Subject: New walking and talking robot for the autumn range

Hello all,

We sell learning toys through supermarkets and toy chains. For next year we need an infrared remote-control walking and talking toy robot for children from three. It should step, turn, glide and dance on smooth indoor floors, talk, record and repeat the child's voice, and react to a tap on the head. The arms are posed by hand and must stay where they are put. The remote has seventeen commands, each with its own key. We plan 100,000 sets a year.

The robot has to fit a carton insert 270 mm high, 180 wide and 120 deep, whatever its legs are doing. The remote may be 60 mm wide at most, for small hands. Robot, remote and cells together should stay under 650 g.

Both run on ordinary AA cells (IEC LR6, up to 14.5 by 50.5 mm). The robot is rated at 4.5 V and 2.5 W, averaged over mixed play, and should play for three hours on a set. It should walk at 0.1 m/s or better.

Children will push it along the floor while it is standing, and will carry and swing it by an arm or a leg; allow five times its weight. It must survive falls of 850 mm onto a hard floor. EN 71-1 and EN 62115 apply, so the cells need a tool to reach, and that fastener must not come loose.

Factory cost may be 8 euros a set, without the carton. We mould and assemble in house, and decorate, weld and pack there too. Around us are the usual suppliers for die casting, turned and pressed metal, wire goods, rubber, electronics, textiles and small motors.

Regards,
Product management

# The design

**What the child does to it**

Three loads matter. With its cells I expect the robot to weigh about 0.47 kg, so swinging it by a limb at five times its weight pulls with 0.47 × 9.81 × 5 = 23 N. A fall of 850 mm brings 0.47 × 9.81 × 0.85 = 3.9 J. A push along the floor tries to turn the drive backwards, and the drive must survive that.

**Walking without balancing**

A robot that lifts its feet must carry its weight over one foot first. With the feet about 62 mm apart and a robot at the mass limit, 0.55 kg without its remote, that takes 0.55 × 9.81 × 0.031 = 0.17 N m at a hip or ankle. It also needs more motors and a sensor for balance, which 8 euros won't carry.

Instead both feet stay down on the floor, and each has a driven wheel in front and a plain roller at the heel. Driving the feet in turn gives steps, driving both gives the glide, and driving them against each other gives a turn. One motor in the pelvis would be cheaper still, but couldn't steer. So there are two motors, one in each foot, and none elsewhere.

**Keeping torso and soles level**

Each leg is a parallelogram. The leg shell hangs on a 5 mm steel hip pin, and a link hangs 15 mm behind it. Both are 51 mm long between pivots. A rocker in the pelvis ties the legs together, so that one goes back as the other comes forward. It turns on upright stubs, and a ball at each end, 29.5 mm out, works in a thigh 9.5 mm above the hip.

The weight above the hips, about 0.32 kg, tries to part the legs with 0.32 × 9.81 × 0.051 = 0.16 N m a radian. Two springs of 0.7 mm wire act on the rocker 16 mm out, at 6.7 N/mm each. At the hip they give 2 × 6.7 × 16² × (9.5/29.5)² = 356 N mm a radian, about twice what is needed. The link's upper pin stands in a slot of the thigh, which stops the leg at 12 degrees each way.

**The drive in the foot**

The wheel is 22 mm across, so gliding at 0.1 m/s needs 87 rpm. A brushed motor of size 130 runs at 12,000 rpm unloaded and about 9,600 at work. Spur gears alone could let the standing foot roll back while the other pulls. A worm avoids that: its lead angle is 5.7 degrees, so friction above about 0.1 holds it. Whether greased acetal on nylon stays above that has to be tried.

Worm and 28-tooth wheel, then 10 teeth on 30, give 84 to 1. That makes 114 rpm, or 0.13 m/s in the glide. In steps only one foot moves at a time, so the robot averages half of that. The motor's 0.6 mN m becomes 0.6 × 84 × 0.4 = 20 mN m at the wheel, if 40 % gets through. That is 1.8 N at the floor, against 0.9 N for the whole robot at a rolling drag of a fifth of its weight.

If the worm holds, a push loads the teeth. Under the robot's own 4.6 N the tyres skid first, but a child who leans on it can press them down much harder. So the hub sits on a dog with eight 45-degree ribs, under a spring of about 9 N, and slips near 60 mN m. The last gear then sees 60/7.5 = 8 N. With a form factor of 0.2, the teeth of its 10-tooth pinion carry 8/(3.2 × 0.5 × 0.2) = 25 MPa. Moist nylon, the weaker of the two materials, yields at about 40, so a single slip does no harm; wear and fatigue from many slips are still to be tested.

The gearbox halves are acetal, so shafts run in their moulded holes without bushes. The worm is acetal and its wheel nylon. The steel axle steps from 3.2 to 2.6 to 2 mm, so gear, dog and collar are each pressed up to a shoulder.

**Arms that stay put**

Each arm ends in an 11 mm stub with a collar that is trapped between the torso's halves. A 2 mm O-ring, squeezed to 1.55 mm between collar and bearing, gives friction; I estimate 150 mN m, still to be tested. The arm's own weight needs only about 0.021 × 9.81 × 40 = 8 mN m. A ratchet would hold too, but only in steps.

Swung by the fist, with the pull along the arm, the stub bends under 23 N at 20 mm. Its section modulus is 98 mm³, so it sees about 5 MPa, where ABS yields at about 40.

**Cells, doors and width**

Rated voltage means three cells in series. They lie crosswise in the back, in a bay 56.2 mm long inside a torso 72 mm wide. Upright they would take about 10 mm more height, which the power switch and door screw below them need.

In the remote, two cells lie lengthwise. Across it, the bay and its walls would take 56.2 + 3.2 = 59.4 of the 60 mm allowed and leave no room for rounded sides. Lengthwise, the remote is 53.6 mm wide.

Each door hooks in at one end and has one M2.5 screw in a brass insert at the other. The screw is waisted and stays behind a tapped hole in the door.

**Buttons that take a slap**

Head pad and record button each press a small switch through a silicone buffer. After the switch has closed, the buffer gives way until a moulded stop takes the blow.

**Shells, moulds and colour**

At 100,000 a year the shells are injection moulded in ABS. Blow moulding would make the hollow limbs in one piece, but not the bearings and screw posts inside them. Limbs, torso and head are therefore half shells, with walls of 1.6 to 2 mm, draft, and a stepped lip of 0.7 mm in most of the seams.

Colours are separate mouldings, because spraying would add work to every set. Two foot uppers serve both feet by changing sides. Lenses and chest arch are polycarbonate, to pass light. The tyres are TPE, stretched over a bead on the hub. The key mat is silicone with conductive pills.

Pins and axles are headed or bought, contacts stamped, and springs coiled. One thread-forming screw, 2.3 by 7 mm, is used 47 times.

**Boards and wires**

The main board stands in the chest with the controller, sound memory, motor bridges and front receiver. A step-up stage keeps the logic alive when a motor start pulls used cells down. Eleven wires pass through the neck and two run down each leg, with slack at hip and ankle. They reach the main board by three plugs, and a fourth brings the supply.

**Assembly and service**

Gearboxes are closed first, then wheels, feet and legs. The head is built separately. The front torso takes button and bezel from the front. Then it lies face down and takes arch and main board, then head, arms and legs. The plugs go in, and the back closes it with three screws. The supply wires lie in a loop, so the back can be laid aside to reach the plugs. The battery housing then snaps and screws onto the back, and cells and door come last.

**Check against the brief**

- Carton, 270 by 180 by 120 mm: met. The robot is 240 mm high and about 157 wide. Its depth is 86 mm with feet together and 107 with the legs at their stops.
- Remote width: met, 53.6 mm of 60.
- Seventeen keys: met, four arrows and thirteen ovals.
- Infrared control: not shown. The rear receiver is drawn, but the remote's emitter and the front receiver aren't in the model yet. They must be added, and the range tried from all sides.
- Talking, recording, dancing and reacting to a tap: switches, microphone and speaker are there; the boards are drawn bare, and the controller's program is still to be written and tested.
- AA cells: to be tested. The largest allowed, 14.5 mm across, has only about 0.04 mm to spare between the two dividers in the back. Moulding tolerance can use that up, so the dividers must be thinned from 1.4 to about 1.1 mm first.
- Mass: met by estimate, 570 g of 650, before the guards are added.
- Speed: missed in steps, about 0.066 m/s; 0.13 m/s in the glide, on fresh cells. For 0.1 m/s in steps the spur gears must bring the ratio down from 84 to 9,600/174 = 55 to 1 or less. On the same shafts, 14 teeth on 26 would give 52 to 1 and 0.106 m/s. The push would fall to 1.8 × 52/84 = 1.1 N against the 0.9 N needed, which is enough if 40 % does get through. A stalled motor would then give only about 0.6/0.2 × 52 × 0.4 = 62 mN m at the wheel, so the clutch needs a softer spring to slip well before that. All this leaves little speed to spare and less push for starting on used cells, so both have to be tested with the guards against hair fitted.
- Supply: 4.5 V, met. Both motors together draw about 0.8 A, or 3.6 W, so the 2.5 W average holds only if they rest for part of the play; to be tested.
- Three hours: missed by this estimate, about 1.9 hours; to be tested. It takes 7.5 W h, and at 0.7 A three cells give about 3 × 1.2 V × 1.3 A h = 4.7. So I ask product management: may longer rests for the motors bring the average down to 4.7/3 = 1.6 W, or will 1.9 hours do?
- Swinging by a limb: to be tested. The arm's stub is lightly stressed with the pull along the arm; sideways pulls, screws, pegs and ankles are open.
- Pushing: to be tested. The tyres skid or, when a child leans on the robot, the clutch should slip.
- Arms holding a pose: to be tested.
- Falls of 850 mm: to be tested.
- EN 71-1 and EN 62115: missed as long as a driven axle can wind in hair. Screwed doors and captive screws are there; the rest is to be tested.
- Cost: not costed, so the 8 euros aren't shown; parts, moulds and work must be priced before release. Two brushed motors, no sensors in the drive, moulded-in colour and one common screw serve it.

I accept some weak spots. Steps are timed, not measured, so the robot drifts off course. The gearbox hangs 1.6 mm above the floor, so rugs will stop it. Nothing is sealed, and hair can reach the axles. The hair I don't accept, because a driven axle winds it in: each foot must get guards that keep it off the axles. Their gaps have to be found by trial with a lock of hair, and they may add drag. The left and right half shells need many moulds.

The model that follows still has the open axles and the slow gears. I won't release it until the guards, the faster gears, the thinner dividers and the missing infrared parts are in, the cost is known and the question of playing time is answered.

design.py (build123d, millimetres) builds the pieces and their assembly, and ends with product, the parts list, where each made piece names the folder of its shop programs. Its other words: bodies: what moves as one, the first standing still; joins: how the copies of a body hold; joints: a tree, each at 0 in the pose drawn; stops: copies that meet at the end of a range; loops: pins that close a linkage; couples: gears, screws, belts and cables; rolls: how it runs on the floor; springs: their two ends; cables: drawn only; order: each copy with the way it comes from, and how far; show: about six seconds of the product at work; along: threaded on before the wire is fixed; beside: lies by the product; yearly: how many are made in a year; spec: the ratings, loads, sizes and flows of such a product; drives: what moves each axis; tools: tool points with their payload. Part 1 of 4:

FILE: design.py
"""Infrared-controlled walking and talking toy robot with its remote control."""

import math
from bisect import bisect
from functools import cache
from itertools import accumulate

from build123d import *


# Head, torso and arms are drawn from the front: x to the side, y up, z forward. Legs, feet and hips are drawn from
# the side: x backward, y up, z outward. In both, z = 0 is the seam of the half shells, and the moulds open along z.
FRONT, REAR, OUTER, INNER = 1, -1, 1, -1
WALL, LIMB_WALL, SHIN_WALL = 1.8, 1.6, 2.0
DRAFT, PIN_DRAFT, BORE_DRAFT, SHUT_OFF = 1.0, 0.7, 0.55, 3.2
RIB, PLAY = 1.3, 0.15
LINE_W, LINE_DEEP = 0.6, 0.35  # moulded panel lines
LIP_H, LIP_PLAY = 0.7, 0.08  # the stepped lip in the seams
FAR = 45  # beyond every shell

# One thread-forming screw serves everywhere
SCREW_D, SCREW_L, SCREW_HEAD, SCREW_HEAD_H = 2.3, 7, 4.4, 1.9
PILOT, CLEARANCE, POST_D, WELL_D, TUBE_D, WELL_FLOOR, SOCKET = 1.8, 2.6, 4.6, 4.9, 7.3, 1.6, 1.0
BOARD_T, LEAD_IN, PEG_D, PEG_L, GLUE_PLAY = 1.2, 0.3, 2.4, 2.7, 0.1

STRIDE = 7
HIP_RANGE = 12
REMOTE_AT, REMOTE_TURN = (119.8, -39.3), 6.5

# Head: a barrel about x
HEAD_Z = 203.5
HEAD_R, HEAD_END_R, HEAD_HALF = 35, 24.8, 35.5
RIM_R, RIM_X = 26.4, 40.5
EAR_R, EAR_X, EAR_SEAT, EAR_FLANGE_R, EAR_DISH_R, EAR_WALL = 21.2, 46.6, 37.15, 23, 11, 1.5
NECK = [(-26.5, 23.5, 17.3), (-35, 23.3, 17.1), (-35.2, 21, 14.5), (-37.2, 21, 14.5), (-37.4, 24, 15.2), (-38.9, 24, 15.2), (-39, 17, 11)]  # y, half width, half depth
NECK_BLEND = 3
NECK_BORE = [(-24, 21.7, 15.5), (-33.2, 21.6, 15.4), (-33.5, 19.3, 12.8), (-42, 19.3, 12.8)]
EYES, EYE_D, EYE_SEAT, EYE_FLANGE_D, EYE_RING_R, EYE_BEVEL = [(-18, 2.8), (18, 2.8)], 18, 25, 20.4, 4.2, 0.5
MOUTH = [(-11.4, -11.7, 0.9), (11.4, -11.7, 0.9), (9, -15.6, 6), (3.4, -17.9, 12), (-3.4, -17.9, 12), (-9, -15.6, 6)]
MIC_AT, MIC_HOLE = (0, -14.8), 2.4
CROWN_T, CROWN_GAP = 1.6, 0.45  # the gap at its sides takes the scar of its gate
CROWN_FRONT = [(-29.9, 45), (-29.9, 23.8, 5), (29.9, 23.8, 5), (29.9, 45)]
CROWN_REAR = [(-29.9, 45), (-29.9, 21.3, 1), (-26.9, 21.3, 1), (-22.5, 10, 16), (-11, 1.8, 18), (11, 1.8, 18), (22.5, 10, 16), (26.9, 21.3, 1), (29.9, 21.3, 1), (29.9, 45)]
HEAD_PANEL = [(-28.5, 15), (-30, -10, 6), (30, -10, 6), (28.5, 15)]
CROWN_PEGS = [(-19, 27), (19, 27)]
HEAD_SCREWS_UP, HEAD_SCREWS_LOW, HEAD_JOINT = [(-22, 22), (22, 22)], [(-27, -21.5), (27, -21.5)], 4
PAD_R, PAD_FLANGE_R, PAD_NOTCH_R, PAD_RIM, PAD_TILT, PAD_RING_R = 17.9, 19.3, 19.9, 27.6, 4, 14
CROWN_BOARD, CROWN_BOARD_AT, CROWN_RIB_X, PAD_STOP_X = (21, 22), (22.3, -1.9), 7, 12.5  # size; its top and its middle
EYE_BOARD = [(-24, -15.5, 2), (-10, -20, 2), (10, -20, 2), (24, -15.5, 2), (24, 12.5, 3), (-24, 12.5, 3)]
EYE_BOARD_Z, EYE_BOARD_SCREWS = 19, [(0, 8), (-16, -12), (16, -12)]
INSERT_PLATE = [(-28, 12.6, 9), (-28, -8, 6), (-19, -16.5, 3), (-9, -20.6, 3), (9, -20.6, 3), (19, -16.5, 3), (28, -8, 6), (28, 12.6, 9)]
INSERT_Z, SLEEVE_D, SLEEVE_H, SLEEVE_SEAT = (21.6, 23.8), 8.4, 3.9, 22.4  # the microphone's sleeve is squeezed onto its seat
SPEAKER_AT, SPEAKER_Z, SPEAKER_D, SPEAKER_RIM_H, CLAMP_SPAN, GASKET_T, GASKET_GAP = (0, -13), -16, 28, 1.1, 18.5, 1, 0.7
GRILLE, GRILLE_D = [(2.4, 1.3), (2.1, 4.5), (3.4, 7.5), (4.8, 10.4), (5.3, 2.6), (8.2, 3.9), (10.9, 5.2)], 1.3  # one quarter
GRILLE_SLOTS = [(0, 9.6, 1.8, 6.4), (0, -9.6, 1.8, 6.4), (10, 0, 9.6, 1.8), (-10, 0, 9.6, 1.8)]
REAR_EYE, REAR_EYE_SIZE, REAR_EYE_Z = (0, 7.5), (4.2, 4.6), -30.6

# Torso: y, half width, then depth and fullness in front and behind
TORSO = [(82, 4, 3.5, 2, 3.5, 2), (83.5, 10, 9, 2, 8.5, 2), (87, 17, 15.5, 2, 13.5, 2.1), (93, 24.5, 22, 2.1, 17, 2.3), (100, 30, 26.5, 2.1, 18.3, 2.6),
         (108, 34, 29.3, 2.1, 18.5, 2.9), (119, 36, 31.3, 2.15, 18.5, 3), (130, 36.2, 31.6, 2.2, 18.5, 3), (142, 35, 30.2, 2.35, 18.5, 3), (152, 34.3, 27.8, 2.55, 18.5, 3),
         (160, 33.3, 24.5, 2.7, 18.4, 3), (165, 32, 21, 2.8, 18.2, 3), (167.3, 30, 18.8, 2.8, 17.8, 3), (168.2, 27, 17.2, 2.8, 17.2, 3)]
BELT_Y, BELT_W, BELT_DEEP = 120, 3.4, 0.7
BELLY_LINE = [(3, 80), (3.6, 80), (3.6, 106), (6.4, 110), (5.7, 110.2), (3, 106.2)]
HIP_LINE = [(40, 110), (40, 110.6), (26.5, 110.6), (23.8, 94), (24.4, 94), (27, 110)]
HIP_SCOOP = [(18.5, 70), (18.5, 87.5, 8), (25, 96.5, 20), (28.2, 102.5, 12), (29.8, 108, 0.8), (45, 108), (45, 70)]
SHOULDER_Z, SHOULDER_X, FLANGE_R, FLANGE_X = 150.5, 52, 18.4, (37.7, 42.7)
STUB_R, COLLAR_R, BEARING_X, RING_CORD, RING_SQUEEZE = 5.5, 7.6, 28.5, 2, 0.45
TORSO_SCREWS_UP, TORSO_SCREW_LOW, LOW_JOINT = [(-35, 161), (35, 161)], (0, 96.5), 12.5
STRAP, STRAP_T, STRAP_PEG = [(21.4, 175), (21.4, 168.5, 10), (28.6, 150, 50), (33.6, 130.5, 1), (42, 130.5), (42, 175)], 1.35, (27.6, 163)
CHEST_Y = 127  # centre of the button and of the arch
ARCH_R, ARCH_W, ARCH_SPAN, ARCH_DOME, ARCH_WALL = 27.5, 7.2, 71, (136.3, 32.3), 0.9  # dome: height and depth of its apex
CHEST_DOME_R, BEZEL_APEX, BEZEL_FLOOR, BEZEL_WALL = 55, 34.2, 22, 1.4
BEZEL = [(0, 144.5), (10.5, 143.2), (17.8, 138.8), (20.6, 131), (18, 121.2), (10.5, 112.3), (0, 108.7)]  # right half
BUTTON = [(0, 139), (7.5, 138.1), (12.5, 135.2), (14.2, 129.7), (12.2, 122.6), (7, 116.6), (0, 114.3)]
BEZEL_SCREWS = [(-17.2, 130.5), (17.2, 130.5)]
MAIN_BOARD, MAIN_BOARD_Z = (-24.5, 112.5, 24.5, 160.5), 12
MAIN_SCREWS_UP, MAIN_SCREWS_LOW, ARCH_EAR_T = [(-20, 156.8), (20, 156.8)], [(-20, 116.5), (20, 116.5)], 1.2
TACT_H, TACT_TRAVEL, TACT_GAP, BUTTON_FLOAT, BUTTON_STOP = 5, 0.25, 0.1, 0.25, 0.8
BUFFER_D, BUFFER_T, BUFFER_STEM = 4, 1.6, (2, 2.5)  # a soft tip on each button gives way until the stop takes a slap, so that the switch gets 15 N at most

# Cell bays take IEC LR6 (AA) cells, 14.5 x 50.5 at most
CELL_D, CELL_L, CELL_PITCH, CELL_AXIS = 14.3, 50.3, 15.8, 7.2
BAY_L, BAY_DEEP, BAY_WALL, CONTACT_T, CONTACT_H, CONTACT_SLOT, CONTACT_TAG = 56.2, 15, 1.6, 0.5, 13.2, 0.65, 4.5
TAG_W, TAG_BEND, TAG_FOOT = 2.6, 0.5, 2.6  # a bridge's tag is bent over under the floor
CELL_SPRING_D, CELL_SPRING_WIRE, CELL_SPRING_FREE, PIP_D, PIP_H = 4.8, 0.5, 6.8, 2.4, 0.6  # a pip meets the plus pole, or centres a spring
BAY_Y, BAY_FLOOR = 139.5, 19
DOOR_T, DOOR_SIZE, DOOR_SCREW, DOOR_CUP, DOOR_HOOKS, DOOR_HOOK_W = 1.6, (58.6, 47.4), (9, 109.3), 2.2, (-14, 14), 8
# Each door's screw is waisted: its thread is run through the door's tapped hole, and stays behind it. It goes into a brass insert
CAPTIVE_D, CAPTIVE_PITCH, CAPTIVE_L, CAPTIVE_THREAD, CAPTIVE_WAIST, NUT_D, NUT_L = 2.5, 0.45, 10, 3, 1.8, 3.5, 5
DOOR_SLEEVE_D, DOOR_SLEEVE_BORE, DOOR_SLEEVE_L = 5.8, 2.8, 4  # the thread leaves the insert, and spins free in this sleeve, before it meets the tapped hole
DOOR_RIBS, DOOR_RIB_SIZE = (152.7, 125.8), (46, 6.4)
HOUSING = [(-33.7, 110.5, 2), (33.7, 110.5, 2), (33.7, 168, 7), (-33.7, 168, 7)]
HOUSING_TAB = [(-21.8, 101.8, 4), (21.8, 101.8, 4), (21.8, 116), (-21.8, 116)]
HOUSING_SCREWS, HOUSING_JOINT, HOUSING_WALL, HOUSING_EDGE = [(-29.6, 111), (29.6, 111)], -25, 1.5, -10
HOUSING_ROUND = 1.4
SNAP_W, SNAP_BARB, SNAP_CATCH, SNAP_ROOT = 8, 0.8, -13, -25.5  # the top of the housing snaps into both shoulders
SWITCH_AT, SWITCH_Z, SWITCH_SPAN, SWITCH_TRAVEL = (-8.5, 108.3), -29.5, 15, 3

# Arm: origin at the centre of the ball; the forearm hangs along an axis that leans outward
BALL_R, BALL_FLAT = 17, -9
BALL_PANEL = [(-0.8, 22), (-3.5, -8.5, 3), (8, -8, 20), (22, -1), (22, 22)]
ARM_LEAN, LINK_X, LINK_D = 12, 1.3, 15.5
# The link lies in a cradle at each end, far from the rim that it comes out of; the ball's screw passes through it, and the forearm's pegs enter it
LINK_ENDS, LINK_BORE, LINK_CRADLES, LINK_SCREW, LINK_PEG, ARM_PEG_D = (4.4, -39.5), (11.8, 12.6), (3, -37.8), -3.2, -30.5, 3
SLEEVE = [(-70, -11.5, 12.6, 12, 2.6), (-62, -12, 13.4, 12.5, 2.6), (-50, -12.2, 14, 12.8, 2.6), (-37, -11.3, 13.5, 12.4, 2.6), (-27, -10, 11.8, 11.2, 2.5), (-24, -9.2, 11, 10.4, 2.4), (-22.6, -7.8, 10.2, 9.2, 2.2)]
CUFF = [(-20, -15), (-20, -50.5), (-5, -48.8, 10), (4.4, -56, 30), (11.5, -66.5, 1.5), (20, -66.5), (20, -15)]
WRIST, WRIST_STEP = [(-20, -40), (-20, -53), (-4, -52.4, 10), (3.6, -60, 30), (8, -70), (20, -68.2), (20, -40)], 1.5
SLEEVE_PANEL = [(-6.3, -26, 1.5), (-7, -39.5, 1), (10.5, -49.5, 1.5), (8.4, -25.5, 4)]
FIST = [(-4.6, -55), (-12.4, -62), (-15, -71.5), (-9.4, -77.4), (0.6, -78.4), (6.6, -70.6), (7, -62), (1.5, -55)]
FIST_STEPS = [(0, 0), (4.4, 0.3), (4.7, 0.8), (7.8, 1.5), (10, 4.2)]  # height, and how far the outline has drawn in: two fingers a half
THUMB = [(-6.5, -55.4), (-12.5, -57.6), (-17.2, -61), (-17, -65.2), (-12.5, -68), (-5, -65)]
WRIST_NECK = [(-62, -6.6, 6.2, 6.6, 2), (-55, -6.4, 6, 6.4, 2), (-47, -6.6, 6.2, 6.6, 2)]
FIST_SCREW, ARM_DOWEL = (-3, -67), (1, -44.6)

# Legs. The shell and the link behind it are the long sides of a parallelogram
LEG_X, FOOT_X, GEARBOX_X = 32.2, 30.8, 28.8
HIP_Z, ANKLE_Z, PIVOT_Y, LINK_Y = 87, 36, -7.5, 7.5
PIVOT_D, PIVOT_BOSS, PIVOT_PLAY, PIVOT_TIGHT, CRUSH_RIB, PIN_SEAT = 4, 7.2, 0.1, 0.04, 0.6, 3
HIP_PIN_D, HIP_BOSS, HIP_PIN_COLLAR, HIP_PIN_X, HIP_PIN_STUB, HIP_PIN_KNURL = 5, 8.2, (7.5, 1.2), 31, 6.8, 6
ANKLE_PIN_L, LINK_PIN_L, STOP_PIN_L, STOP_SLOT, TOWER_HALF = 32, 10, 30, 4.5, 6
LINK_T, LINK_SHANK, LINK_WEB, LINK_GUIDE = 4, (5.4, 6), 1.5, 76  # the eyes' thickness; width and depth of the H between them
# y, half depth, inner and outer height, fullness
THIGH = [(63, 15, 14.3, 12.3, 2.3), (76, 15, 14.3, 12.3, 2.3), (80, 14.9, 13.6, 12.3, 2.3), (84, 14.7, 12.1, 12.2, 2.3), (90, 14.3, 11.6, 11.8, 2.3), (95, 13.1, 8.3, 10.4, 2.2),
         (100, 9.8, 4.7, 7.2, 2.1), (103, 5.8, 2.7, 4, 2), (104.6, 2, 1.2, 1.4, 2)]
THIGH_END, THIGH_LINE, THIGH_SCREW = 66.4, 86, (-3, 70.4)
THIGH_PEGS, THIGH_PEG_D, THIGH_WIRE, THIGH_NOTCH = [(-9.6, 70.2), (6, 70.2)], 3.6, (6.5, 98.2), 2.2
SHIN = [(25, 20.4, 20.2, 19.8, 2.3), (38, 20.5, 20.6, 20.6, 2.3), (50, 20, 19.5, 19.3, 2.3), (62, 18.9, 17.7, 16.9, 2.3), (72, 17.6, 16.6, 15.5, 2.3), (78, 17.2, 16.5, 14.6, 2.3), (84, 17.2, 16.5, 14.5, 2.3)]
SHIN_TOP, SHIN_SLANT = 76.6, 12
SHIN_CUFF = [(-24, 20), (-24, 45.5), (-14.6, 32.5, 14), (-4, 29.7, 30), (9, 31.4, 40), (24, 38.4), (24, 20)]
SHIN_LINE = [(0, 61), (9, 58.4), (15.5, 52), (20.6, 42.6), (22.5, 28), (15, 12), (0, 6)]
SHIN_LINE_END = 46  # the line stops before it would undercut the skin at the seam
SHIN_SCREWS = [(-13.4, 62.2), (14.7, 44)]
# Hip carrier and the rocker that makes the legs swing in opposite senses
CARRIER = [(-12.4, 82.3, 5), (12.8, 82.3, 4), (12.8, 107, 1.5), (-12.4, 107, 1.5)]
CARRIER_FACE = [(-9, 81.9), (4, 82.4, 20), (13, 84.6, 8), (18.6, 89.6, 10), (19.4, 92.4), (28.6, 105.4), (28.6, 115), (-9, 115)]
CARRIER_SIDE, CARRIER_TOP, CARRIER_FIN = 19.8, 107, (2, 3)
ROCKER_ARM, ROCKER_T, ROCKER_FACES, ROCKER_TAPER, ROCKER_NECK, ROCKER_BALL = 29.5, 3.2, (2, -6), (18.6, 24.4), 3.8, 4.6
ROCKER_RING, ROCKER_STUB, SOCKET_END = (8.6, 12.6), 3, -0.9
# The two springs bring the legs together with 0.36 N m a radian; the weight above the hips parts them with 0.16
CENTRING_X, CENTRING_D, CENTRING_WIRE, CENTRING_COILS, CENTRING_FREE = 16, 4.6, 0.7, 6, 14

# Foot: y is the height above the floor
SOLE = [(0, -43.5), (12, -40.7), (20.3, -32.5), (23.8, -20), (24.2, 0), (23, 20), (19, 32.3), (11.4, 39.6), (0, 42.3)]  # to the side, backward
SOLE_Y, SOLE_LEAN, SOLE_EDGE, SOLE_SCREWS = (5.8, 14.7), 6, 2.2, [(-35.6, 9.5), (36, 9.5)]
SOLE_OPENING = [(-33.7, -3), (-32.8, 13.3), (-24, 16.7), (24, 16.7), (30.8, 11), (31.6, -3)]
HOOKS, HOOK_L, HOOK_Z, HOOK_SLIDE = (-11, 11), 8, (16.9, 18.2, 20.6), 2.6
# Two pegs are pressed across the seam of the uppers, so that these can't rock open on their hooks
TONGUE_PEG, HEEL_PEG, UPPER_PEG_L, UPPER_PEG_TIGHT = (-23.9, 32.2), (29.2, 25.8), 6, 0.06
DOME = [(-38.5, 3, 1.8), (-37.5, 7.5, 5), (-35, 12.5, 9.5), (-31, 16.5, 13.5), (-26, 19, 16.3), (-18, 20.2, 18.2), (0, 20.2, 18.6), (18, 19.8, 18.6), (26, 18.2, 17), (32, 14.8, 13), (36, 9.5, 7.8), (37.5, 3, 2)]
TONGUE = [(-27.4, 10, 14), (-26, 12.4, 18.6), (-24.6, 13.1, 22.6), (-23.2, 13.2, 24), (-20, 13.2, 24)]
ANKLE_OPENING, ANKLE_LIP, HEEL_LINE = [(-21.7, 29.2, 1), (21.5, 29.2, 1), (21.5, 50), (-21.7, 50)], 11.6, 30.5
WHEEL_D, TYRE_W, HUB_D, TYRE_Z, AXLE_X = 22, 10, 17, 5.2, -21.3  # the tyre's place is measured from the gearbox's seam
TYRE_STRETCH, TYRE_BEAD, GEAR_HUB, GATE_RING = 0.35, 0.4, 6.6, (4.2, 7)
ROLLER_D, ROLLER_X, ROLLER_SPAN, ROLLER_STEP, ROLLER_PIN_L, SHAFT_D, SHAFT_BORE = 8, 30.5, 8.6, 0.6, 14, 2, 2.2
# Drive: worm, 28-tooth wheel, 10-tooth pinion and 30-tooth gear give 84 to 1
MODULE, WHEEL_TEETH, PINION_TEETH, GEAR_TEETH, WORM_PITCH_D, WORM_L, GEAR_W, MESH_PLAY = 0.5, 28, 10, 30, 5, 10, 3.2, 0.1
MOTOR_X, MOTOR_D, MOTOR_FLATS, MOTOR_L, MOTOR_SHAFT_L, WORM_SEAT, MOTOR_RPM = -1.5, 20.1, 15.1, 25, 9, 3.4, 12000  # size 130 can
CASE_T, GEAR_ROOM, CASE_SIDES, CLUSTER_PIN_L = 1.9, (5.4, 1.9), (6.9, 4), 10
AXLE_ENDS, JOURNAL_D, JOURNAL_Z, HUB_SEAT_D, AXLE_TIGHT, AXLE_LEAD_IN = (-7.2, 18.6), 3.2, (-0.2, 4.4), 2.6, 0.08, 0.15  # gear, dog and collar are each pressed up to a shoulder
CASE = [(-30.8, 1.6, 9.4), (-4, 1.6, 5), (-1, 4.2), (18, 4.2), (18, 7.7), (25.2, 7.7, 1.5), (25.2, 16.8, 0.6), (17.5, 16.8), (17.5, 29.5, 1), (11.9, 29.5), (11.9, 40, 3), (-10.2, 40.4, 4), (-15.8, 32, 4), (-27, 25.4, 3), (-30.8, 14, 6)]
CASE_SCREWS, CASE_DOWELS, KEEL, WIRE_CLIP = [(-23.6, 23), (-12.2, 29.8), (21.6, 10)], [(-18, 26.4), (10, 9.8)], (0, 18), (15, 27.2, 11.6)
CASE_DOWEL_SLOT = (2.5, 2.1)
# Slip clutch in each wheel: a spring holds the hub's grooves on the dog's ribs up to 0.06 N m; levels are measured like the tyre's
DOG_D, DOG_RIBS, DOG_RIB_R, DOG_RIB_H, HUB_WEB, HUB_BOSS, COLLAR_Z = 11.6, 8, (3.2, 5.4), 0.5, (7.7, 9.2), (4.5, 12.1), (12.8, 14, 15.2)
CLUTCH_D, CLUTCH_WIRE, CLUTCH_COILS, CLUTCH_FREE = 6, 0.6, 3, 8.1

# Remote: x to the side, y toward the nose, z up
REMOTE = [(0, 49), (11.3, 47), (20.5, 40), (25.7, 27.5), (26.8, 12), (25.8, -10), (23.2, -30), (18.6, -41.6), (10.3, -47.4), (0, -49)]
REMOTE_H, REMOTE_SEAM, REMOTE_LEAN, REMOTE_EDGE, REMOTE_BOARD_Z, MAT_T, KEY_TOP = 25, 10, 3, 2.6, 21.2, 1.1, 28.2
REMOTE_SCREWS, REMOTE_JOINT = [(0, 42.6), (-16.6, 33.4), (16.6, 33.4), (-5.2, -31.5), (5.2, -31.5)], 16  # set between the keys
REMOTE_BAY_Y, REMOTE_DOOR_SCREW = 0.6, (0, -38.5)
KEY_WEB, KEY_TRAVEL, PILL_D, PILL_T = (0.6, 0.3), 0.45, 4, 0.5  # the web's width and thickness
KEY_LINES, KEY_LINE_R, STOP_DISH = (-2, -13.1, -24), 95, (15.4, 13.2)
LAMP_AT, EMITTER_X, EMITTER_Y = (-11.6, 36), 8, 41
PAD_CENTRE, ARROW, ARROWS = (0, 22.7), [(-10.2, -4.4, 1.2), (10.2, -4.4, 1.2), (0, 6.2, 1.6)], [(0, 11.6), (90, 14.6), (180, 11.8), (270, 14.6)]
OVAL_KEYS = [(0, 22.7, 10, 8.8), (18, 9.6, 9, 7.6), (-16.2, -0.7, 12, 9.2), (0, -2, 12, 9.2), (16.2, -0.7, 12, 9.2), (-15.4, -11.8, 12, 9.2), (0, -13.1, 12, 9.2), (15.4, -11.8, 12, 9.2),
             (-10.2, -23.1, 14.8, 9.2), (10.2, -23.1, 14.8, 9.2), (-13.2, -34.7, 10.8, 9.4), (0, -38.2, 10.8, 9.4), (13.2, -34.7, 10.8, 9.4)]

# Where the wires meet each board: the first pad, and how many there are along x. The main board has JST EH sockets
PAD_PITCH, WIRE_D, PLUG_H, SOCKET_HOLE = 2.5, 0.8, 8.1, 1
MAIN_PADS = {"supply": (-2.5, -12, 3), "left motor": (10.5, -12, 2), "right motor": (-13, -12, 2), "head": (-12.5, 16.6, 11)}
EYE_PADS, CROWN_PADS = (-10, -5.5, 4), (-1.25, -7.5, 2)
WORM_COLLAR, WORM_BORE, WORM_TURN = 1.4, 1.98, 265  # the bore grips the knurl of the motor's shaft; the worm is turned into mesh with its wheel

# Worked out from the sizes above
AXLE_Y = WHEEL_D / 2
CLUSTER_X = AXLE_X + MODULE * (PINION_TEETH + GEAR_TEETH) / 2 + MESH_PLAY
MOTOR_Y = AXLE_Y + (MODULE * WHEEL_TEETH + WORM_PITCH_D) / 2 + MESH_PLAY / 2
RATIO = WHEEL_TEETH * GEAR_TEETH / PINION_TEETH
LEG_L = HIP_Z - ANKLE_Z
ROCKER_Z = TORSO_SCREW_LOW[1]
BAY_RIM = BAY_FLOOR + BAY_DEEP
BACK = BAY_RIM + DOOR_T
DOOR_SEAT = DOOR_CUP + DOOR_SLEEVE_L
CELL_SPRING_L = BAY_L - 2 * CONTACT_T - PIP_H - CELL_L
WHEEL_ROOM = GEARBOX_X - FOOT_X + TYRE_Z + TYRE_W + DOG_RIB_H + 0.4
CLUTCH_L = COLLAR_Z[1] - HUB_WEB[1]
BUTTON_STROKE = TACT_GAP + TACT_TRAVEL


# ---- Ways of drawing that all mouldings share ----

def slope(degrees):
    return math.tan(math.radians(degrees))


def both_sides(half):
    """A closed outline from its right half, which starts and ends on the middle line."""
    return [*half, *[(-x, y) for x, y in half[-2:0:-1]]]


def mirrored(points):
    return [(-p[0], *p[1:]) for p in points]


def oblong(x, y, wide, high, corner=0):
    return [(x + i * wide / 2, y + k * high / 2, corner) for i, k in ((-1, -1), (1, -1), (1, 1), (-1, 1))]


def outline(points, z=0, inset=0, smooth=False):
    """A closed wire at height z, drawn in by inset: a spline, or straight lines through (x, y, corner radius)."""
    spots = [Vector(p[0], p[1], z) for p in points]
    ring = lambda items: list(zip(items[-1:] + items, items, items[1:] + items[:1]))
    up = Vector(0, 0, math.copysign(1, sum(b.cross(c).Z for _, b, c in ring(spots))))
    moved = []
    for a, b, c in ring(spots):
        before, after = up.cross((b - a).normalized()), up.cross((c - b).normalized())
        middle = (before + after).normalized()
        moved.append(b + middle * (inset / (1 if smooth else middle.dot(before))))
    if smooth:
        return Wire([Edge.make_spline(moved, periodic=True, parameters=[0, *accumulate((c - b).length for _, b, c in ring(spots))])])
    corners = []
    for point, (a, b, c) in zip(points, ring(moved)):
        into, out = (b - a).normalized(), (c - b).normalized()
        if len(point) < 3 or not point[2]:
            corners.append([b])
            continue
        radius = max(point[2] - math.copysign(1, into.cross(out).dot(up)) * inset, 0.25)
        half = math.radians(into.get_angle(out)) / 2
        corners.append([b - into * radius * math.tan(half), b + (out - into).normalized() * radius * (1 / math.cos(half) - 1), b + out * radius * math.tan(half)])
    edges = []
    for _, here, after in ring(corners):
        edges += [Edge.make_three_point_arc(*here)] if len(here) > 1 else []
        edges.append(Edge.make_line(here[-1], after[0]))
    return Wire(edges)


def prism(points, z0, z1, inset=0, draft=DRAFT, smooth=False):
    """An outline at z0, narrowing toward z1 by its draft (widening, if that is negative)."""
    return Solid.make_loft([outline(points, z0, inset, smooth), outline(points, z1, inset + abs(z1 - z0) * slope(draft), smooth)], ruled=True)


def pin(at, d, z0, z1, draft=0):
    """A round pin, d across at z0, narrowing toward z1 by its draft."""
    place, length = Plane((*at, z0), x_dir=(1, 0, 0), z_dir=(0, 0, z1 - z0)), abs(z1 - z0)
    return Solid.make_cone(d / 2, d / 2 - length * slope(draft), length, place) if draft else Solid.make_cylinder(d / 2, length, place)


def peg(at, d, z0, z1, draft=0):
    """A dowel, d across at its tip z1, where it has a lead-in."""
    body = pin(at, d, z1, z0, -draft)
    return body.chamfer(LEAD_IN, None, [body.edges().sort_by(Axis.Z)[-(z1 > z0)]])


def bore(at, d, z0, z1, lead_in=LEAD_IN, draft=0):
    """A hole for a pin, d across at z1, with a lead-in at z0."""
    way, mouth = math.copysign(1, z1 - z0), d / 2 + (abs(z1 - z0) - lead_in) * slope(draft)
    return Pos(*at) * lathed((mouth + lead_in + 0.02, z0 - way * 0.02), (mouth, z0 + way * lead_in), (d / 2, z1))


def pin_seat(at, d, z0, z1):
    """A deep seat with draft, in which three crush ribs grip a pin from the lead-in at z0 to the floor."""
    way = math.copysign(1, z1 - z0)
    ribs = [Pos(*at) * Rot(0, 0, 120 * k) * block(d / 2 - PIVOT_TIGHT, d, -CRUSH_RIB / 2, CRUSH_RIB / 2, z0 - way, z1 + way) for k in range(3)]
    return less(bore(at, d + 0.02, z0, z1, draft=BORE_DRAFT), *[less(one, bore(at, d - 2 * LEAD_IN, z0, z1, 2 * LEAD_IN)) for one in ribs])


def oval(x, y, wide, high, z0, z1, draft=DRAFT):
    ends = ((z0, 0), (z1, abs(z1 - z0) * slope(draft)))
    return Solid.make_loft([Wire([Edge.make_ellipse(wide / 2 - less, high / 2 - less, Plane((x, y, z)))]) for z, less in ends], ruled=True)


def block(x0, x1, y0, y1, z0, z1):
    return Solid.make_box(abs(x1 - x0), abs(y1 - y0), abs(z1 - z0), Plane((min(x0, x1), min(y0, y1), min(z0, z1))))


def beyond(z, side):
    """All that lies on one side of a level."""
    return block(-250, 250, -250, 250, z, z + side * 120)


def common(shape, *others):
    for other in others:
        shape = Part(shape.intersect(other).solids())
    return shape


def less(shape, *others):
    return Part(shape.cut(*others).solids())


def turned(*profile, side=0):
    """A body about x from runs of (x, radius): two points are a line, more a spline. With side, only that half."""
    points = [[Vector(x, r, 0) for x, r in run] for run in profile]
    edges = [Edge.make_spline(run) for run in points if len(run) > 2]
    path = [[Vector(points[0][0].X, 0, 0)], *points, [Vector(points[-1][-1].X, 0, 0)]]
    edges += [Edge.make_line(*run) for run in points if len(run) == 2]
    edges += [Edge.make_line(a[-1], b[0]) for a, b in zip(path, path[1:] + path[:1]) if (a[-1] - b[0]).length > 1e-6]
    face = Face(Wire(edges))
    return Solid.revolve(face, 180, Axis((0, 0, 0), (side, 0, 0))) if side else Solid.revolve(face.rotate(Axis.X, -90), 360, Axis.X)


def runs(*points):
    return [[p] for p in points]


def section(y, x0, x1, high, full, side, lean=0):
    """Half of a full ellipse (full: 2 an ellipse, 4 nearly square), with draft, that stands on the seam and reaches just past it."""
    x, half, foot = (x0 + x1) / 2, (x1 - x0) / 2, 0.3
    tall, spots = high + foot, []
    drawn_in = min(slope(DRAFT) * tall, 0.3 * half)
    for k in range(11):
        c, s = math.cos(k * math.pi / 10), math.sin(k * math.pi / 10)
        r = (abs(c) ** full + abs(s) ** full) ** (-1 / full)
        spots.append(Vector(x + (half - drawn_in * r * s) * r * c, y + lean * (tall * r * s - foot), side * (tall * r * s - foot)))
    ways = [Vector(-drawn_in, way * lean * tall, way * side * tall) * (math.pi / 10) for way in (1, -1)]
    return Wire([Edge.make_spline(spots, ways, parameters=list(range(11)), scale=False), Edge.make_line(spots[-1], spots[0])])


def strides(rows):
    return [math.hypot(b[0] - a[0], max(abs(v - u) for u, v in zip(a[1:4], b[1:4]))) for a, b in zip(rows, rows[1:])]


def between(keys, rows, key):
    k = min(max(bisect(keys, key), 1), len(keys) - 1)
    t = min(max((key - keys[k - 1]) / (keys[k] - keys[k - 1]), 0), 1)
    return [a + (b - a) * t for a, b in zip(rows[k - 1], rows[k])]


def faired(rows):
    """Many rows on curves that pass through the given ones and never overshoot them."""
    steps = strides(rows)
    rates = [[(v - u) / h for u, v in zip(a, b)] for a, b, h in zip(rows, rows[1:], steps)]
    slopes = [rates[0], *([2 * p * q / (p + q) if p * q > 0 else 0 for p, q in zip(a, b)] for a, b in zip(rates, rates[1:])), rates[-1]]
    return [[(1 + 2 * t) * (1 - t) ** 2 * a + t * (1 - t) ** 2 * h * p + t * t * (3 - 2 * t) * b + t * t * (t - 1) * h * q for a, b, p, q in zip(rows[k], rows[k + 1], slopes[k], slopes[k + 1])]
            for k, h in enumerate(steps) for t in (i / 24 for i in range(24))] + [list(rows[-1])]


def hull(rows, side, inset=0, count=18):
    """A sculpted half body along y through rows (y, x0, x1, height, fullness), drawn in by inset all round."""
    fine = faired(rows)
    if inset:
        ys, pick, drawn = [r[0] for r in fine], min if inset > 0 else max, []
        ball = [(inset * math.sin(k * math.pi / 30), inset * math.cos(k * math.pi / 30)) for k in range(-15, 16)]
        for y in (y + inset * (1 - 2 * (y - ys[0]) / (ys[-1] - ys[0])) for y in ys):
            near = [(between(ys, fine, y + along), across) for along, across in ball]
            drawn.append([y, -pick(-r[1] - d for r, d in near), pick(r[2] - d for r, d in near), pick(r[3] - d for r, d in near), near[15][0][4]])
        fine = [r for r in drawn if r[2] - r[1] > 2.5 and r[3] > 0.8]
    run = [0, *accumulate(strides(fine))]
    cuts = [section(*between(run, fine, run[-1] * k / count), side, slope(DRAFT) * (1 - 2 * k / count)) for k in range(count + 1)]
    return common(Solid.make_loft(cuts), beyond(0, side))


def stepped(rows, side, inset=0):
    """An oval half body along y through rows (y, half width, half depth), with sharp steps."""
    return common(Solid.make_loft([section(y, inset - w, w - inset, h - inset, 2, side) for y, w, h in rows], ruled=True), beyond(0, side))


def hollow(outer, room, side, inside=()):
    """A half shell: posts, tubes and ribs stand in its room and end in its wall; some reach past the seam."""
    past = [common(f, beyond(0, -side)) for f in inside if min(side * f.bounding_box().min.Z, side * f.bounding_box().max.Z) < -0.01]
    with BuildPart() as shell:
        add(outer)
        add(less(room, *inside) if inside else room, mode=Mode.SUBTRACT)
        if past:
            add(past)
    return shell.part


def seam_edges(rows, *spans):
    """Stretches of the two edges that a sculpted half body has on its seam, each with the body on its left."""
    fine, paths = faired(rows), []
    for y0, y1 in spans:
        cuts = [between([r[0] for r in fine], fine, y0 + (y1 - y0) * k / 5) for k in range(6)]
        paths += [[(r[2], r[0]) for r in cuts], [(r[1], r[0]) for r in cuts[::-1]]]
    return paths


def lipped(shell, paths, wall, side, seam=0):
    """A stepped lip along paths that have the shell on their left: the rear or inner half gets the tongue, the other its step."""
    def band(path, z, near, far, short):
        edge, count = Edge.make_spline([Vector(x, y, seam + z) for x, y in path]), len(path) - 1
        places = [(short + (edge.length - 2 * short) * k / count) / edge.length for k in range(count + 1)]
        a, b = ([edge @ t + Vector(0, 0, 1).cross(edge % t) * inset for t in places] for inset in (near, far))
        runs = [Edge.make_spline(run, parameters=list(range(count + 1))) for run in (a, b[::-1])]
        return Wire([runs[0], Edge.make_line(a[-1], b[-1]), runs[1], Edge.make_line(b[0], a[0])])

    z0, z1, near, far, short = (0, LIP_H, (wall + LIP_PLAY) / 2, wall - 0.04, 0.3) if side < 0 else (-0.1, LIP_H + 0.1, (wall - LIP_PLAY) / 2, wall + 0.6, 0.1)
    lean = (z1 - z0) * slope(2 * DRAFT)
    with BuildPart() as half:
        add(shell)
        add([Solid.make_loft([band(path, z0, near, far, short), band(path, z1, near + lean, far - lean, short + lean)], ruled=True) for path in paths], mode=Mode.ADD if side < 0 else Mode.SUBTRACT)
    return half.part


def both_hands(*paths):
    return [one for path in paths for one in (path, mirrored(path)[::-1])]


def panel_line(points, side, smooth=False):
    """A thin band along an outline, to be cut as deep as a body under the skin allows."""
    return less(prism(points, -side, side * FAR, 0, 0, smooth), prism(points, -2 * side, side * (FAR + 1), LINE_W, 0, smooth))


def pilot(at, tip, side):
    """The hole in which a screw forms its thread; it narrows toward side."""
    return pin(at, PILOT + 0.06, tip - side, side * (FAR + 1), BORE_DRAFT)


def insert_hole(at, tip):
    """Takes a heat-set insert at the level tip, and runs on narrower toward +z."""
    return bore(at, NUT_D - 0.04, tip, tip + NUT_L + 1, LEAD_IN / 2) + pin(at, NUT_D - 0.4, tip, FAR, BORE_DRAFT / 2 + 0.25)


def post(at, tip, side):
    """A boss for a screw that enters at the level tip; its root lies toward side."""
    return less(pin(at, POST_D, tip, side * FAR, -PIN_DRAFT), pilot(at, tip, side))


def tube(at, joint, side, socket=SOCKET):
    """The wall round a screw's well, whose floor meets the post at the level joint."""
    return pin(at, TUBE_D, joint - side * socket, side * FAR, -PIN_DRAFT)


def well(at, joint, side, socket=SOCKET):
    """The well for a screw's head, the hole for its shank, and the socket that takes the post."""
    holes = [pin(at, WELL_D, joint + side * WELL_FLOOR, side * FAR, -PIN_DRAFT), pin(at, CLEARANCE, joint - side * 0.5, joint + side * 2)]
    return holes + ([pin(at, POST_D + 0.2, joint, joint - side * (socket + 0.01), -2)] if socket else [])


def rib(x0, x1, y0, y1, tip, side):
    return prism([(x0, y0), (x1, y0), (x1, y1), (x0, y1)], tip, side * FAR, draft=-PIN_DRAFT)


def as_piece(shape, about=None):
    """A shape of its own, or its mirror image."""
    with BuildPart() as piece:
        add(shape)
        if about:
            mirror(about=about, mode=Mode.REPLACE)
    return piece.part


# ---- Head ----

def barrel_run(inset, half, start=None):
    """The head's outline from ear to ear, or from start on: an arc."""
    radius, start = (HEAD_HALF ** 2 + (HEAD_R - HEAD_END_R) ** 2) / (2 * (HEAD_R - HEAD_END_R)), start or -half
    return [(x, HEAD_R - radius + math.sqrt((radius - inset) ** 2 - x * x)) for x in (start + (half - start) * k / 8 for k in range(9))]


@cache
def barrel(inset, side=0):
    return turned(barrel_run(inset, RIM_X), side=side)


def head_between(ends, inset, half, side):
    return turned(*[mirrored(run)[::-1] for run in ends[::-1]], barrel_run(inset, half), *ends, side=side)


@cache
def head_body(side):
    """The barrel flares into the ears' rims, and is blended into the neck."""
    bead = [(HEAD_HALF - 0.9, HEAD_END_R + 0.6), (HEAD_HALF + 0.5, HEAD_END_R + 0.6), (HEAD_HALF + 2, RIM_R - 0.35), (RIM_X - 1.7, RIM_R), (RIM_X - 0.7, RIM_R - 0.5), (RIM_X - 0.2, RIM_R - 1.8)]
    with BuildPart() as body:
        add(head_between([bead, [(RIM_X + 0.1, EAR_R - 2)]], 0, HEAD_HALF - 1.7, side))
        add(stepped(NECK, side))
        fillet(body.edges(Select.NEW).filter_by(lambda e: abs(e.position_at(0.5).Z) > 1), NECK_BLEND)
    return body.part


def crown_ledge(side):
    """The shell rises in a ledge round the crown, and slopes away from it toward the ears."""
    half, ramp, low = CROWN_FRONT[2][0], barrel_run(0.1, CROWN_FRONT[2][0] + 2.9)[-1], CROWN_FRONT[1][1] - 1.6
    ledge = prism([(-half - 3.1, FAR), (-half - 3.1, low, 8), (half + 3.1, low, 8), (half + 3.1, FAR)] if side == FRONT else oblong(0, FAR / 2 + 11, 2 * half + 6.2, FAR - 22), -side, side * FAR)
    seat = prism([(x + math.copysign(CROWN_GAP, x), y + 0.2, *corner) for x, y, *corner in CROWN_FRONT] if side == FRONT else oblong(0, 30, 2 * (half + CROWN_GAP), 40), -2 * side, side * FAR, draft=-BORE_DRAFT)
    return less(common(head_between([[ramp]], PLAY - CROWN_T, half + CROWN_GAP + 0.5, side), ledge), seat, barrel(WALL / 2, side))


def head_shell(side, inside):
    top, bottom = barrel_run(0, HEAD_HALF - 3, PAD_NOTCH_R + 1.5)[::-2], [(x, -r) for x, r in barrel_run(0, HEAD_HALF - 3, NECK[0][1] + 2)[::2]]
    return lipped(hollow(head_body(side) + crown_ledge(side), head_room(side), side, inside), both_hands(top, bottom), WALL, side)


@cache
def head_room(side, grown=0):
    """The room inside, with the grooves that trap the ears' flanges."""
    groove = [(EAR_SEAT - 2.6, EAR_R - 1.2), (EAR_SEAT - 0.25, EAR_R - 1.2), (EAR_SEAT - 0.05, EAR_FLANGE_R + PLAY), (EAR_SEAT + EAR_WALL + 0.05, EAR_FLANGE_R + PLAY), (EAR_SEAT + EAR_WALL + 0.2, EAR_R + PLAY), (FAR, EAR_R + PLAY)]
    with BuildPart() as room:
        add(head_between(runs(*[(x, r + grown) for x, r in groove]), WALL - grown, HEAD_HALF - 1.8, side))
        add(stepped(NECK_BORE, side, -grown))
    return room.part


PAD_PLACE = Rot(-90 - PAD_TILT, 0, 0)  # the tap pad's axis points up and a little backward


def pad_hole(radius):
    return PAD_PLACE * pin((0, 0), 2 * radius, PAD_RIM - 2, FAR)


def crown_board_ribs(side):
    """Two ribs whose notched ends take the edge of the board under the tap pad."""
    top, middle = CROWN_BOARD_AT
    end = middle + side * (CROWN_BOARD[1] / 2 - 2)
    notch = block(-FAR, FAR, top - BOARD_T - 0.1, top + 0.1, middle, end + side * 0.1)
    return [less(rib(x - RIB / 2, x + RIB / 2, top - 3.4, top + 2, end - side * 2.2, side), notch) for x in (-CROWN_RIB_X, CROWN_RIB_X)]


def pad_stops(side):
    """Two ribs under the tap pad's skirt take a slap."""
    top = PAD_RIM - BUTTON_STOP - 0.2 + side * PAD_STOP_X * slope(PAD_TILT)
    return [rib(x - RIB / 2, x + RIB / 2, top - 5, top, side * 10 + CROWN_BOARD_AT[1], side) for x in (-PAD_STOP_X, PAD_STOP_X)]


def make_face_shell():
    inside = [post(at, HEAD_JOINT, FRONT) for at in HEAD_SCREWS_UP + HEAD_SCREWS_LOW]
    inside += [post(at, EYE_BOARD_Z, FRONT) for at in EYE_BOARD_SCREWS]
    inside += [pin(at, EYE_FLANGE_D + 0.8, EYE_SEAT, FAR, -DRAFT) for at in EYES]  # seats for the lenses
    inside += crown_board_ribs(FRONT) + pad_stops(FRONT)
    with BuildPart() as shell:
        add(head_shell(FRONT, inside))
        add([pin(at, EYE_D + 0.2, EYE_SEAT - 1, FAR, -PIN_DRAFT) for at in EYES], mode=Mode.SUBTRACT)
        chamfer(shell.edges(Select.NEW).filter_by(lambda e: e.bounding_box().min.Z > EYE_SEAT + 1), EYE_BEVEL)
        add(prism(MOUTH, EYE_SEAT, FAR, -PLAY, -PIN_DRAFT), mode=Mode.SUBTRACT)
        add([less(pad_hole(PAD_NOTCH_R), *pad_stops(FRONT)), *[pin(at, PEG_D + 0.2, 9, FAR) for at in CROWN_PEGS]], mode=Mode.SUBTRACT)
    return shell.part


def rear_window():
    return prism(oblong(*REAR_EYE, *REAR_EYE_SIZE, 0.5), REAR_EYE_Z + 1, -FAR, draft=-DRAFT)


def make_rear_head_shell():
    x, y = SPEAKER_AT
    seat = less(pin(SPEAKER_AT, SPEAKER_D + 1, SPEAKER_Z - GASKET_GAP, -FAR, -PIN_DRAFT), pin(SPEAKER_AT, SPEAKER_D - 1.6, SPEAKER_Z + 1, -FAR - 1, PIN_DRAFT))
    inside = [tube(at, HEAD_JOINT, REAR) for at in HEAD_SCREWS_LOW]
    inside += [seat, *[post((x + k * CLAMP_SPAN, y), SPEAKER_Z + SPEAKER_RIM_H, REAR) for k in (-1, 1)]]
    inside += [prism(oblong(*REAR_EYE, 7.4, 7.6, 1), REAR_EYE_Z, -FAR, draft=-DRAFT), *crown_board_ribs(REAR), *pad_stops(REAR)]  # the receiver's seat
    lines = [less(panel_line(HEAD_PANEL, REAR), block(-FAR, FAR, HEAD_PANEL[0][1] - 1, FAR, -60, 5), block(-14, 14, -20, 0, -60, 5))]
    lines += [prism(oblong(x + u, y + v, w, h, 0.8), SPEAKER_Z, -FAR, draft=0) for u, v, w, h in GRILLE_SLOTS]
    with BuildPart() as shell:
        add(head_shell(REAR, inside))
        add([less(line, barrel(LINE_DEEP, REAR), beyond(-2, FRONT)) for line in lines], mode=Mode.SUBTRACT)
        add([pin((x + i * u, y + k * v), GRILLE_D, SPEAKER_Z, -FAR) for u, v in GRILLE for i in (-1, 1) for k in (-1, 1)], mode=Mode.SUBTRACT)
        add([hole for at in HEAD_SCREWS_LOW for hole in well(at, HEAD_JOINT, REAR)], mode=Mode.SUBTRACT)
        add([pin(at, TUBE_D + 0.4, HEAD_JOINT, -FAR, -PIN_DRAFT) for at in HEAD_SCREWS_UP], mode=Mode.SUBTRACT)  # the rear panel's tubes pass here
        add([less(pad_hole(PAD_NOTCH_R), *pad_stops(REAR)), rear_window()], mode=Mode.SUBTRACT)
    return shell.part


def crown(points, side, inside):
    """A panel that lies on the head and traps the tap pad."""
    with BuildPart() as panel:
        add(hollow(common(barrel(-CROWN_T, side), prism(points, -side, side * FAR)), barrel(-0.03, side), side, inside))
        add(pad_hole(PAD_R + 0.25), mode=Mode.SUBTRACT)
    return panel.part


def make_crown():
    return crown(CROWN_FRONT, FRONT, [pin(at, PEG_D, 13.5, FAR) for at in CROWN_PEGS])


def make_rear_panel():
    with BuildPart() as panel:
        add(crown(CROWN_REAR, REAR, [tube(at, HEAD_JOINT, REAR) for at in HEAD_SCREWS_UP]))
        add([rear_window(), *[hole for at in HEAD_SCREWS_UP for hole in well(at, HEAD_JOINT, REAR)]], mode=Mode.SUBTRACT)
    return panel.part


def make_tap_pad():
    under = lambda inset, radius, draft=DRAFT: common(barrel(inset, FRONT), pin((0, 0), 2 * radius, PAD_RIM, FAR, draft))
    rings = [less(pin((0, 0), 2 * r + LINE_W, PAD_RIM, FAR), pin((0, 0), 2 * r - LINE_W, 0, FAR), barrel(LINE_DEEP - CROWN_T, FRONT)) for r in (PAD_RING_R, PAD_RING_R + 1.6)]
    with BuildPart() as pad:
        add([under(-CROWN_T - 0.1, PAD_R + 0.1), under(BUTTON_FLOAT, PAD_FLANGE_R)])
        add(less(under(-0.1, PAD_R - 1.1), post((0, 0), PAD_RIM + BUFFER_T, FRONT)), mode=Mode.SUBTRACT)  # the stem presses the switch
        add(rings, mode=Mode.SUBTRACT)
    return pad.part


def make_ear_cap():
    high, flange = EAR_X - EAR_SEAT, EAR_FLANGE_R - 0.4  # the groove leaves room for the gate's stub
    with BuildPart() as ear:
        with BuildSketch(Plane.XZ):
            with BuildLine():
                Polyline((EAR_R - EAR_WALL, 0), (flange, 0), (flange, EAR_WALL), (EAR_R, EAR_WALL), (EAR_R - 0.2, high - 2.6))
                RadiusArc((EAR_R - 0.2, high - 2.6), (EAR_R - 2.8, high), -2.65)
                Polyline((EAR_R - 2.8, high), (EAR_DISH_R + 1.2, high), (EAR_DISH_R, high - 1), (0, high - 0.6), (0, high - 0.6 - EAR_WALL), (EAR_DISH_R + 0.5, high - 1 - EAR_WALL),
                         (EAR_DISH_R + 1.7, high - EAR_WALL), (EAR_R - 2.8, high - EAR_WALL), (EAR_R - 0.2 - EAR_WALL, high - 2.6), (EAR_R - EAR_WALL, 0))
            make_face()
        revolve(axis=Axis.Z)
    return ear.part


@cache
def make_eye_lens_left():
    at = EYES[1]
    with BuildPart() as lens:
        add(common(barrel(-0.3, FRONT), pin(at, EYE_D, EYE_SEAT - 0.5, FAR, PIN_DRAFT)))
        add(pin(at, EYE_FLANGE_D, INSERT_Z[1], EYE_SEAT - PLAY))
        add(common(barrel(1.2, FRONT), pin(at, EYE_D - 2.5, INSERT_Z[1] - 1, FAR, PIN_DRAFT)), mode=Mode.SUBTRACT)
        add(less(pin(at, 2 * EYE_RING_R + LINE_W, EYE_SEAT, FAR), pin(at, 2 * EYE_RING_R - LINE_W, 0, FAR), barrel(0, FRONT)), mode=Mode.SUBTRACT)
    return lens.part


def make_eye_lens_right():
    return as_piece(make_eye_lens_left(), Plane.YZ)


def mouth_hollows(grown=0):
    """The microphone's duct, and a core hole on each side of it."""
    x, y = MIC_AT
    ovals = [(x, y, 5, 3.8), *[(x + k * 6.7, y + 0.6, 3.6, 2.6) for k in (-1, 1)]]
    return [common(barrel(1.7 - grown, FRONT), oval(u, v, wide + 2 * grown, high + 2 * grown, INSERT_Z[0] - 1, FAR)) for u, v, wide, high in ovals]


def make_mouth_insert():
    """The mouth, on a plate that holds both lenses and shades their lamps."""
    back, front = INSERT_Z
    with BuildPart() as insert:
        add(prism(INSERT_PLATE, back, front))
        add(common(barrel(0.3, FRONT), prism(MOUTH, back + 0.5, FAR, draft=PIN_DRAFT)))
        add([common(barrel(1.4, FRONT), pin(at, EYE_D - 2.9, back + 0.5, FAR, PIN_DRAFT)) for at in EYES])
        add([pin(at, TUBE_D + 0.3, back + 0.5, EYE_BOARD_Z, DRAFT) for at in EYE_BOARD_SCREWS])
        add([common(barrel(2.7, FRONT), pin(at, EYE_D - 5.3, back - 1, FAR, PIN_DRAFT)) for at in EYES], mode=Mode.SUBTRACT)
        add([*mouth_hollows(), pin(MIC_AT, SLEEVE_D + 0.4, back - 1, SLEEVE_SEAT)], mode=Mode.SUBTRACT)
        add([pin(at, 2 * EYE_RING_R, back, FAR) for at in EYES] + [pin(MIC_AT, MIC_HOLE, back, FAR)], mode=Mode.SUBTRACT)
        add([pin(at, POST_D + 0.5, EYE_BOARD_Z - 1, front + 1, PIN_DRAFT) for at in EYE_BOARD_SCREWS], mode=Mode.SUBTRACT)
    return insert.part


def make_microphone_sleeve():
    with BuildPart() as sleeve:
        add(pin((0, 0), SLEEVE_D, 0, SLEEVE_H, DRAFT))
        add(pin((0, 0), 5.9, -1, 5), mode=Mode.SUBTRACT)
    return sleeve.part

def make_speaker_clamp():
    ears = [(k * CLAMP_SPAN, 0) for k in (-1, 1)]
    with BuildPart() as clamp:
        with BuildSketch():
            Circle(SPEAKER_D / 2 + 1.3)
            SlotCenterToCenter(2 * CLAMP_SPAN, TUBE_D - 1)
            Circle(SPEAKER_D / 2 - 1.5, mode=Mode.SUBTRACT)
            with Locations(*ears):
                Circle(CLEARANCE / 2, mode=Mode.SUBTRACT)
        extrude(amount=WELL_FLOOR)
        with BuildSketch():  # a skirt centres the speaker
            Circle(SPEAKER_D / 2 + 1.3)
            Circle(SPEAKER_D / 2 + PLAY, mode=Mode.SUBTRACT)
        extrude(amount=-SPEAKER_RIM_H + 0.2)
    return clamp.part


# ---- Torso ----

def trunk_rows(side):
    return [(y, -w, w, *(front if side > 0 else rear)) for y, w, front, rear in ((r[0], r[1], r[2:4], r[4:]) for r in TORSO)]


@cache
def trunk(side, inset=0):
    return hull(trunk_rows(side), side, inset, 26)


def belt(side):
    """A groove with sloping flanks round the waist."""
    fine, half = faired(trunk_rows(side)), BELT_W / 2
    steps = [(between([r[0] for r in fine], fine, BELT_Y + along), inset) for along, inset in ((-half - 0.4, -0.2), (-0.4, BELT_DEEP), (0.4, BELT_DEEP), (half + 0.4, -0.2))]
    floor = Solid.make_loft([section(y, x0 + inset, x1 - inset, high - inset, full, side) for (y, x0, x1, high, full), inset in steps], ruled=True)
    return less(block(-FAR, FAR, BELT_Y - half - 0.3, BELT_Y + half + 0.3, -side * 0.1, side * FAR), floor)


def torso_shell(body, side, inside):
    """Lipped along the flanks, over the shoulders and across their flanges."""
    end = FLANGE_X[1]
    paths = both_hands([(TORSO[-1][1] - 0.2, TORSO[-1][0]), (NECK[2][1] + 0.9, TORSO[-1][0])], [(end - 0.25, SHOULDER_Z - 13.6), (end - 0.05, SHOULDER_Z - 6.6)], [(end - 0.05, SHOULDER_Z + 6.6), (end - 0.25, SHOULDER_Z + 13.6)])
    return lipped(hollow(body, torso_room(side), side, inside), paths + seam_edges(trunk_rows(side), (111.2, BELT_Y - 2.2), (BELT_Y + 2.2, 133.5)), WALL, side)


def shoulders(side, *profile):
    return [Pos(0, SHOULDER_Z) * turned(*runs, side=side) for runs in (profile, [mirrored(run)[::-1] for run in profile[::-1]])]


def shoulder_bodies(side, grown=0):
    x0, x1 = FLANGE_X
    bead = [(x0 + 0.1 - grown, FLANGE_R - 1.5), (x0 + 0.8, FLANGE_R - 0.35 + grown), ((x0 + x1) / 2, FLANGE_R + grown), (x1 - 1, FLANGE_R - 0.35 + grown), (x1 - 0.35, FLANGE_R - 1.6)]
    return shoulders(side, [(20, FLANGE_R - 4.2 + grown), (x0 - grown, FLANGE_R - 2.4 + grown)], bead, [(x1, STUB_R - 1)])


def shoulder_rooms(side, grown=0):
    x0, x1 = FLANGE_X
    steps = [(20, FLANGE_R - 6), (x0 + 1.6, FLANGE_R - 4.1), (x1 - 2.3, FLANGE_R - 4.1), (x1 - 2, STUB_R + PLAY), (x1 + 3, STUB_R + PLAY)]
    return shoulders(side, *runs(*[(x, r + grown) for x, r in steps]))


def bay_outline(cells, grown=0):
    return oblong(0, 0, BAY_L + 2 * grown, cells * CELL_PITCH - 0.8 + 2 * grown, 0.4 + max(grown, 0))


@cache
def torso_body(side):
    with BuildPart() as body:
        add(trunk(side))
        add(shoulder_bodies(side))
        if side == REAR:
            add(Pos(0, BAY_Y) * prism(bay_outline(3, BAY_WALL + 0.3), 0, -BAY_RIM, draft=PIN_DRAFT))
    return body.part


@cache
def torso_room(side, grown=0):
    with BuildPart() as room:
        add(trunk(side, WALL - grown))
        add(shoulder_rooms(side, grown))
        add(torso_openings(side, grown))
        if side == REAR:
            add(Pos(0, BAY_Y) * prism(bay_outline(3, grown + 0.4), 0, WALL - BAY_FLOOR - grown, draft=PIN_DRAFT))
    return room.part


def torso_openings(side, grown=0):
    """Where the seam opens for the neck and for the hip carrier."""
    _, wide, deep = NECK[2]
    depth = -CARRIER[0][0] if side > 0 else CARRIER[1][0]
    return [stepped([(163, wide, deep), (172, wide, deep)], side, -PLAY - grown), prism([(-40, 70), (40, 70), (40, CARRIER_TOP + 0.9), (-40, CARRIER_TOP + 0.9)], 0, side * (depth + 0.05 + grown), -grown, SHUT_OFF)]


def hip_scoops(side):
    return [prism(points, -side, side * FAR, draft=-DRAFT) for points in (HIP_SCOOP, mirrored(HIP_SCOOP))]


def torso_ribs(side):
    """Inner bearings for the arms, a fork that keeps the hip carrier's halves together, and two props above it."""
    seat = Pos(0, SHOULDER_Z) * turned([(-FAR, STUB_R + PLAY), (FAR, STUB_R + PLAY)])
    ribs = [less(rib(k * BEARING_X, k * (BEARING_X + WALL), SHOULDER_Z - 8.6, 170, 0, side), seat) for k in (-1, 1)]
    fork = CARRIER_FIN[0] + 0.35
    ribs += [rib(k * x, k * (x + RIB), CARRIER_TOP + 0.2, CARRIER_TOP + 4, side * 5, side) for k in (-1, 1) for x in (fork, 22)]
    return ribs


def arch_band(z0, z1, inset=0, draft=PIN_DRAFT):
    """The chest arch seen from the front: a curved slot."""
    def band(z, half):
        polar = lambda r, a: Vector(r * math.sin(math.radians(a)), CHEST_Y + r * math.cos(math.radians(a)), z)
        tip = lambda k: polar(ARCH_R, k * ARCH_SPAN) + Vector(k * math.cos(math.radians(ARCH_SPAN)), -math.sin(math.radians(ARCH_SPAN))) * half
        out, inside = ([polar(ARCH_R + k * half, a * ARCH_SPAN) for a in (-1, 0, 1)] for k in (1, -1))
        return Wire([Edge.make_three_point_arc(*three) for three in (out, (out[2], tip(1), inside[2]), inside[::-1], (inside[0], tip(-1), out[0]))])
    return Solid.make_loft([band(z0, ARCH_W / 2 - inset), band(z1, ARCH_W / 2 - inset - (z1 - z0) * slope(draft))], ruled=True)


def chest_dome(y, apex):
    return Pos(0, y, apex - CHEST_DOME_R) * Rot(0, 90, 0) * Solid.make_sphere(CHEST_DOME_R)


def bezel_pocket(grown=0):
    return prism(both_sides(BEZEL), BEZEL_FLOOR - grown, FAR, -PLAY - grown, -PIN_DRAFT, True)
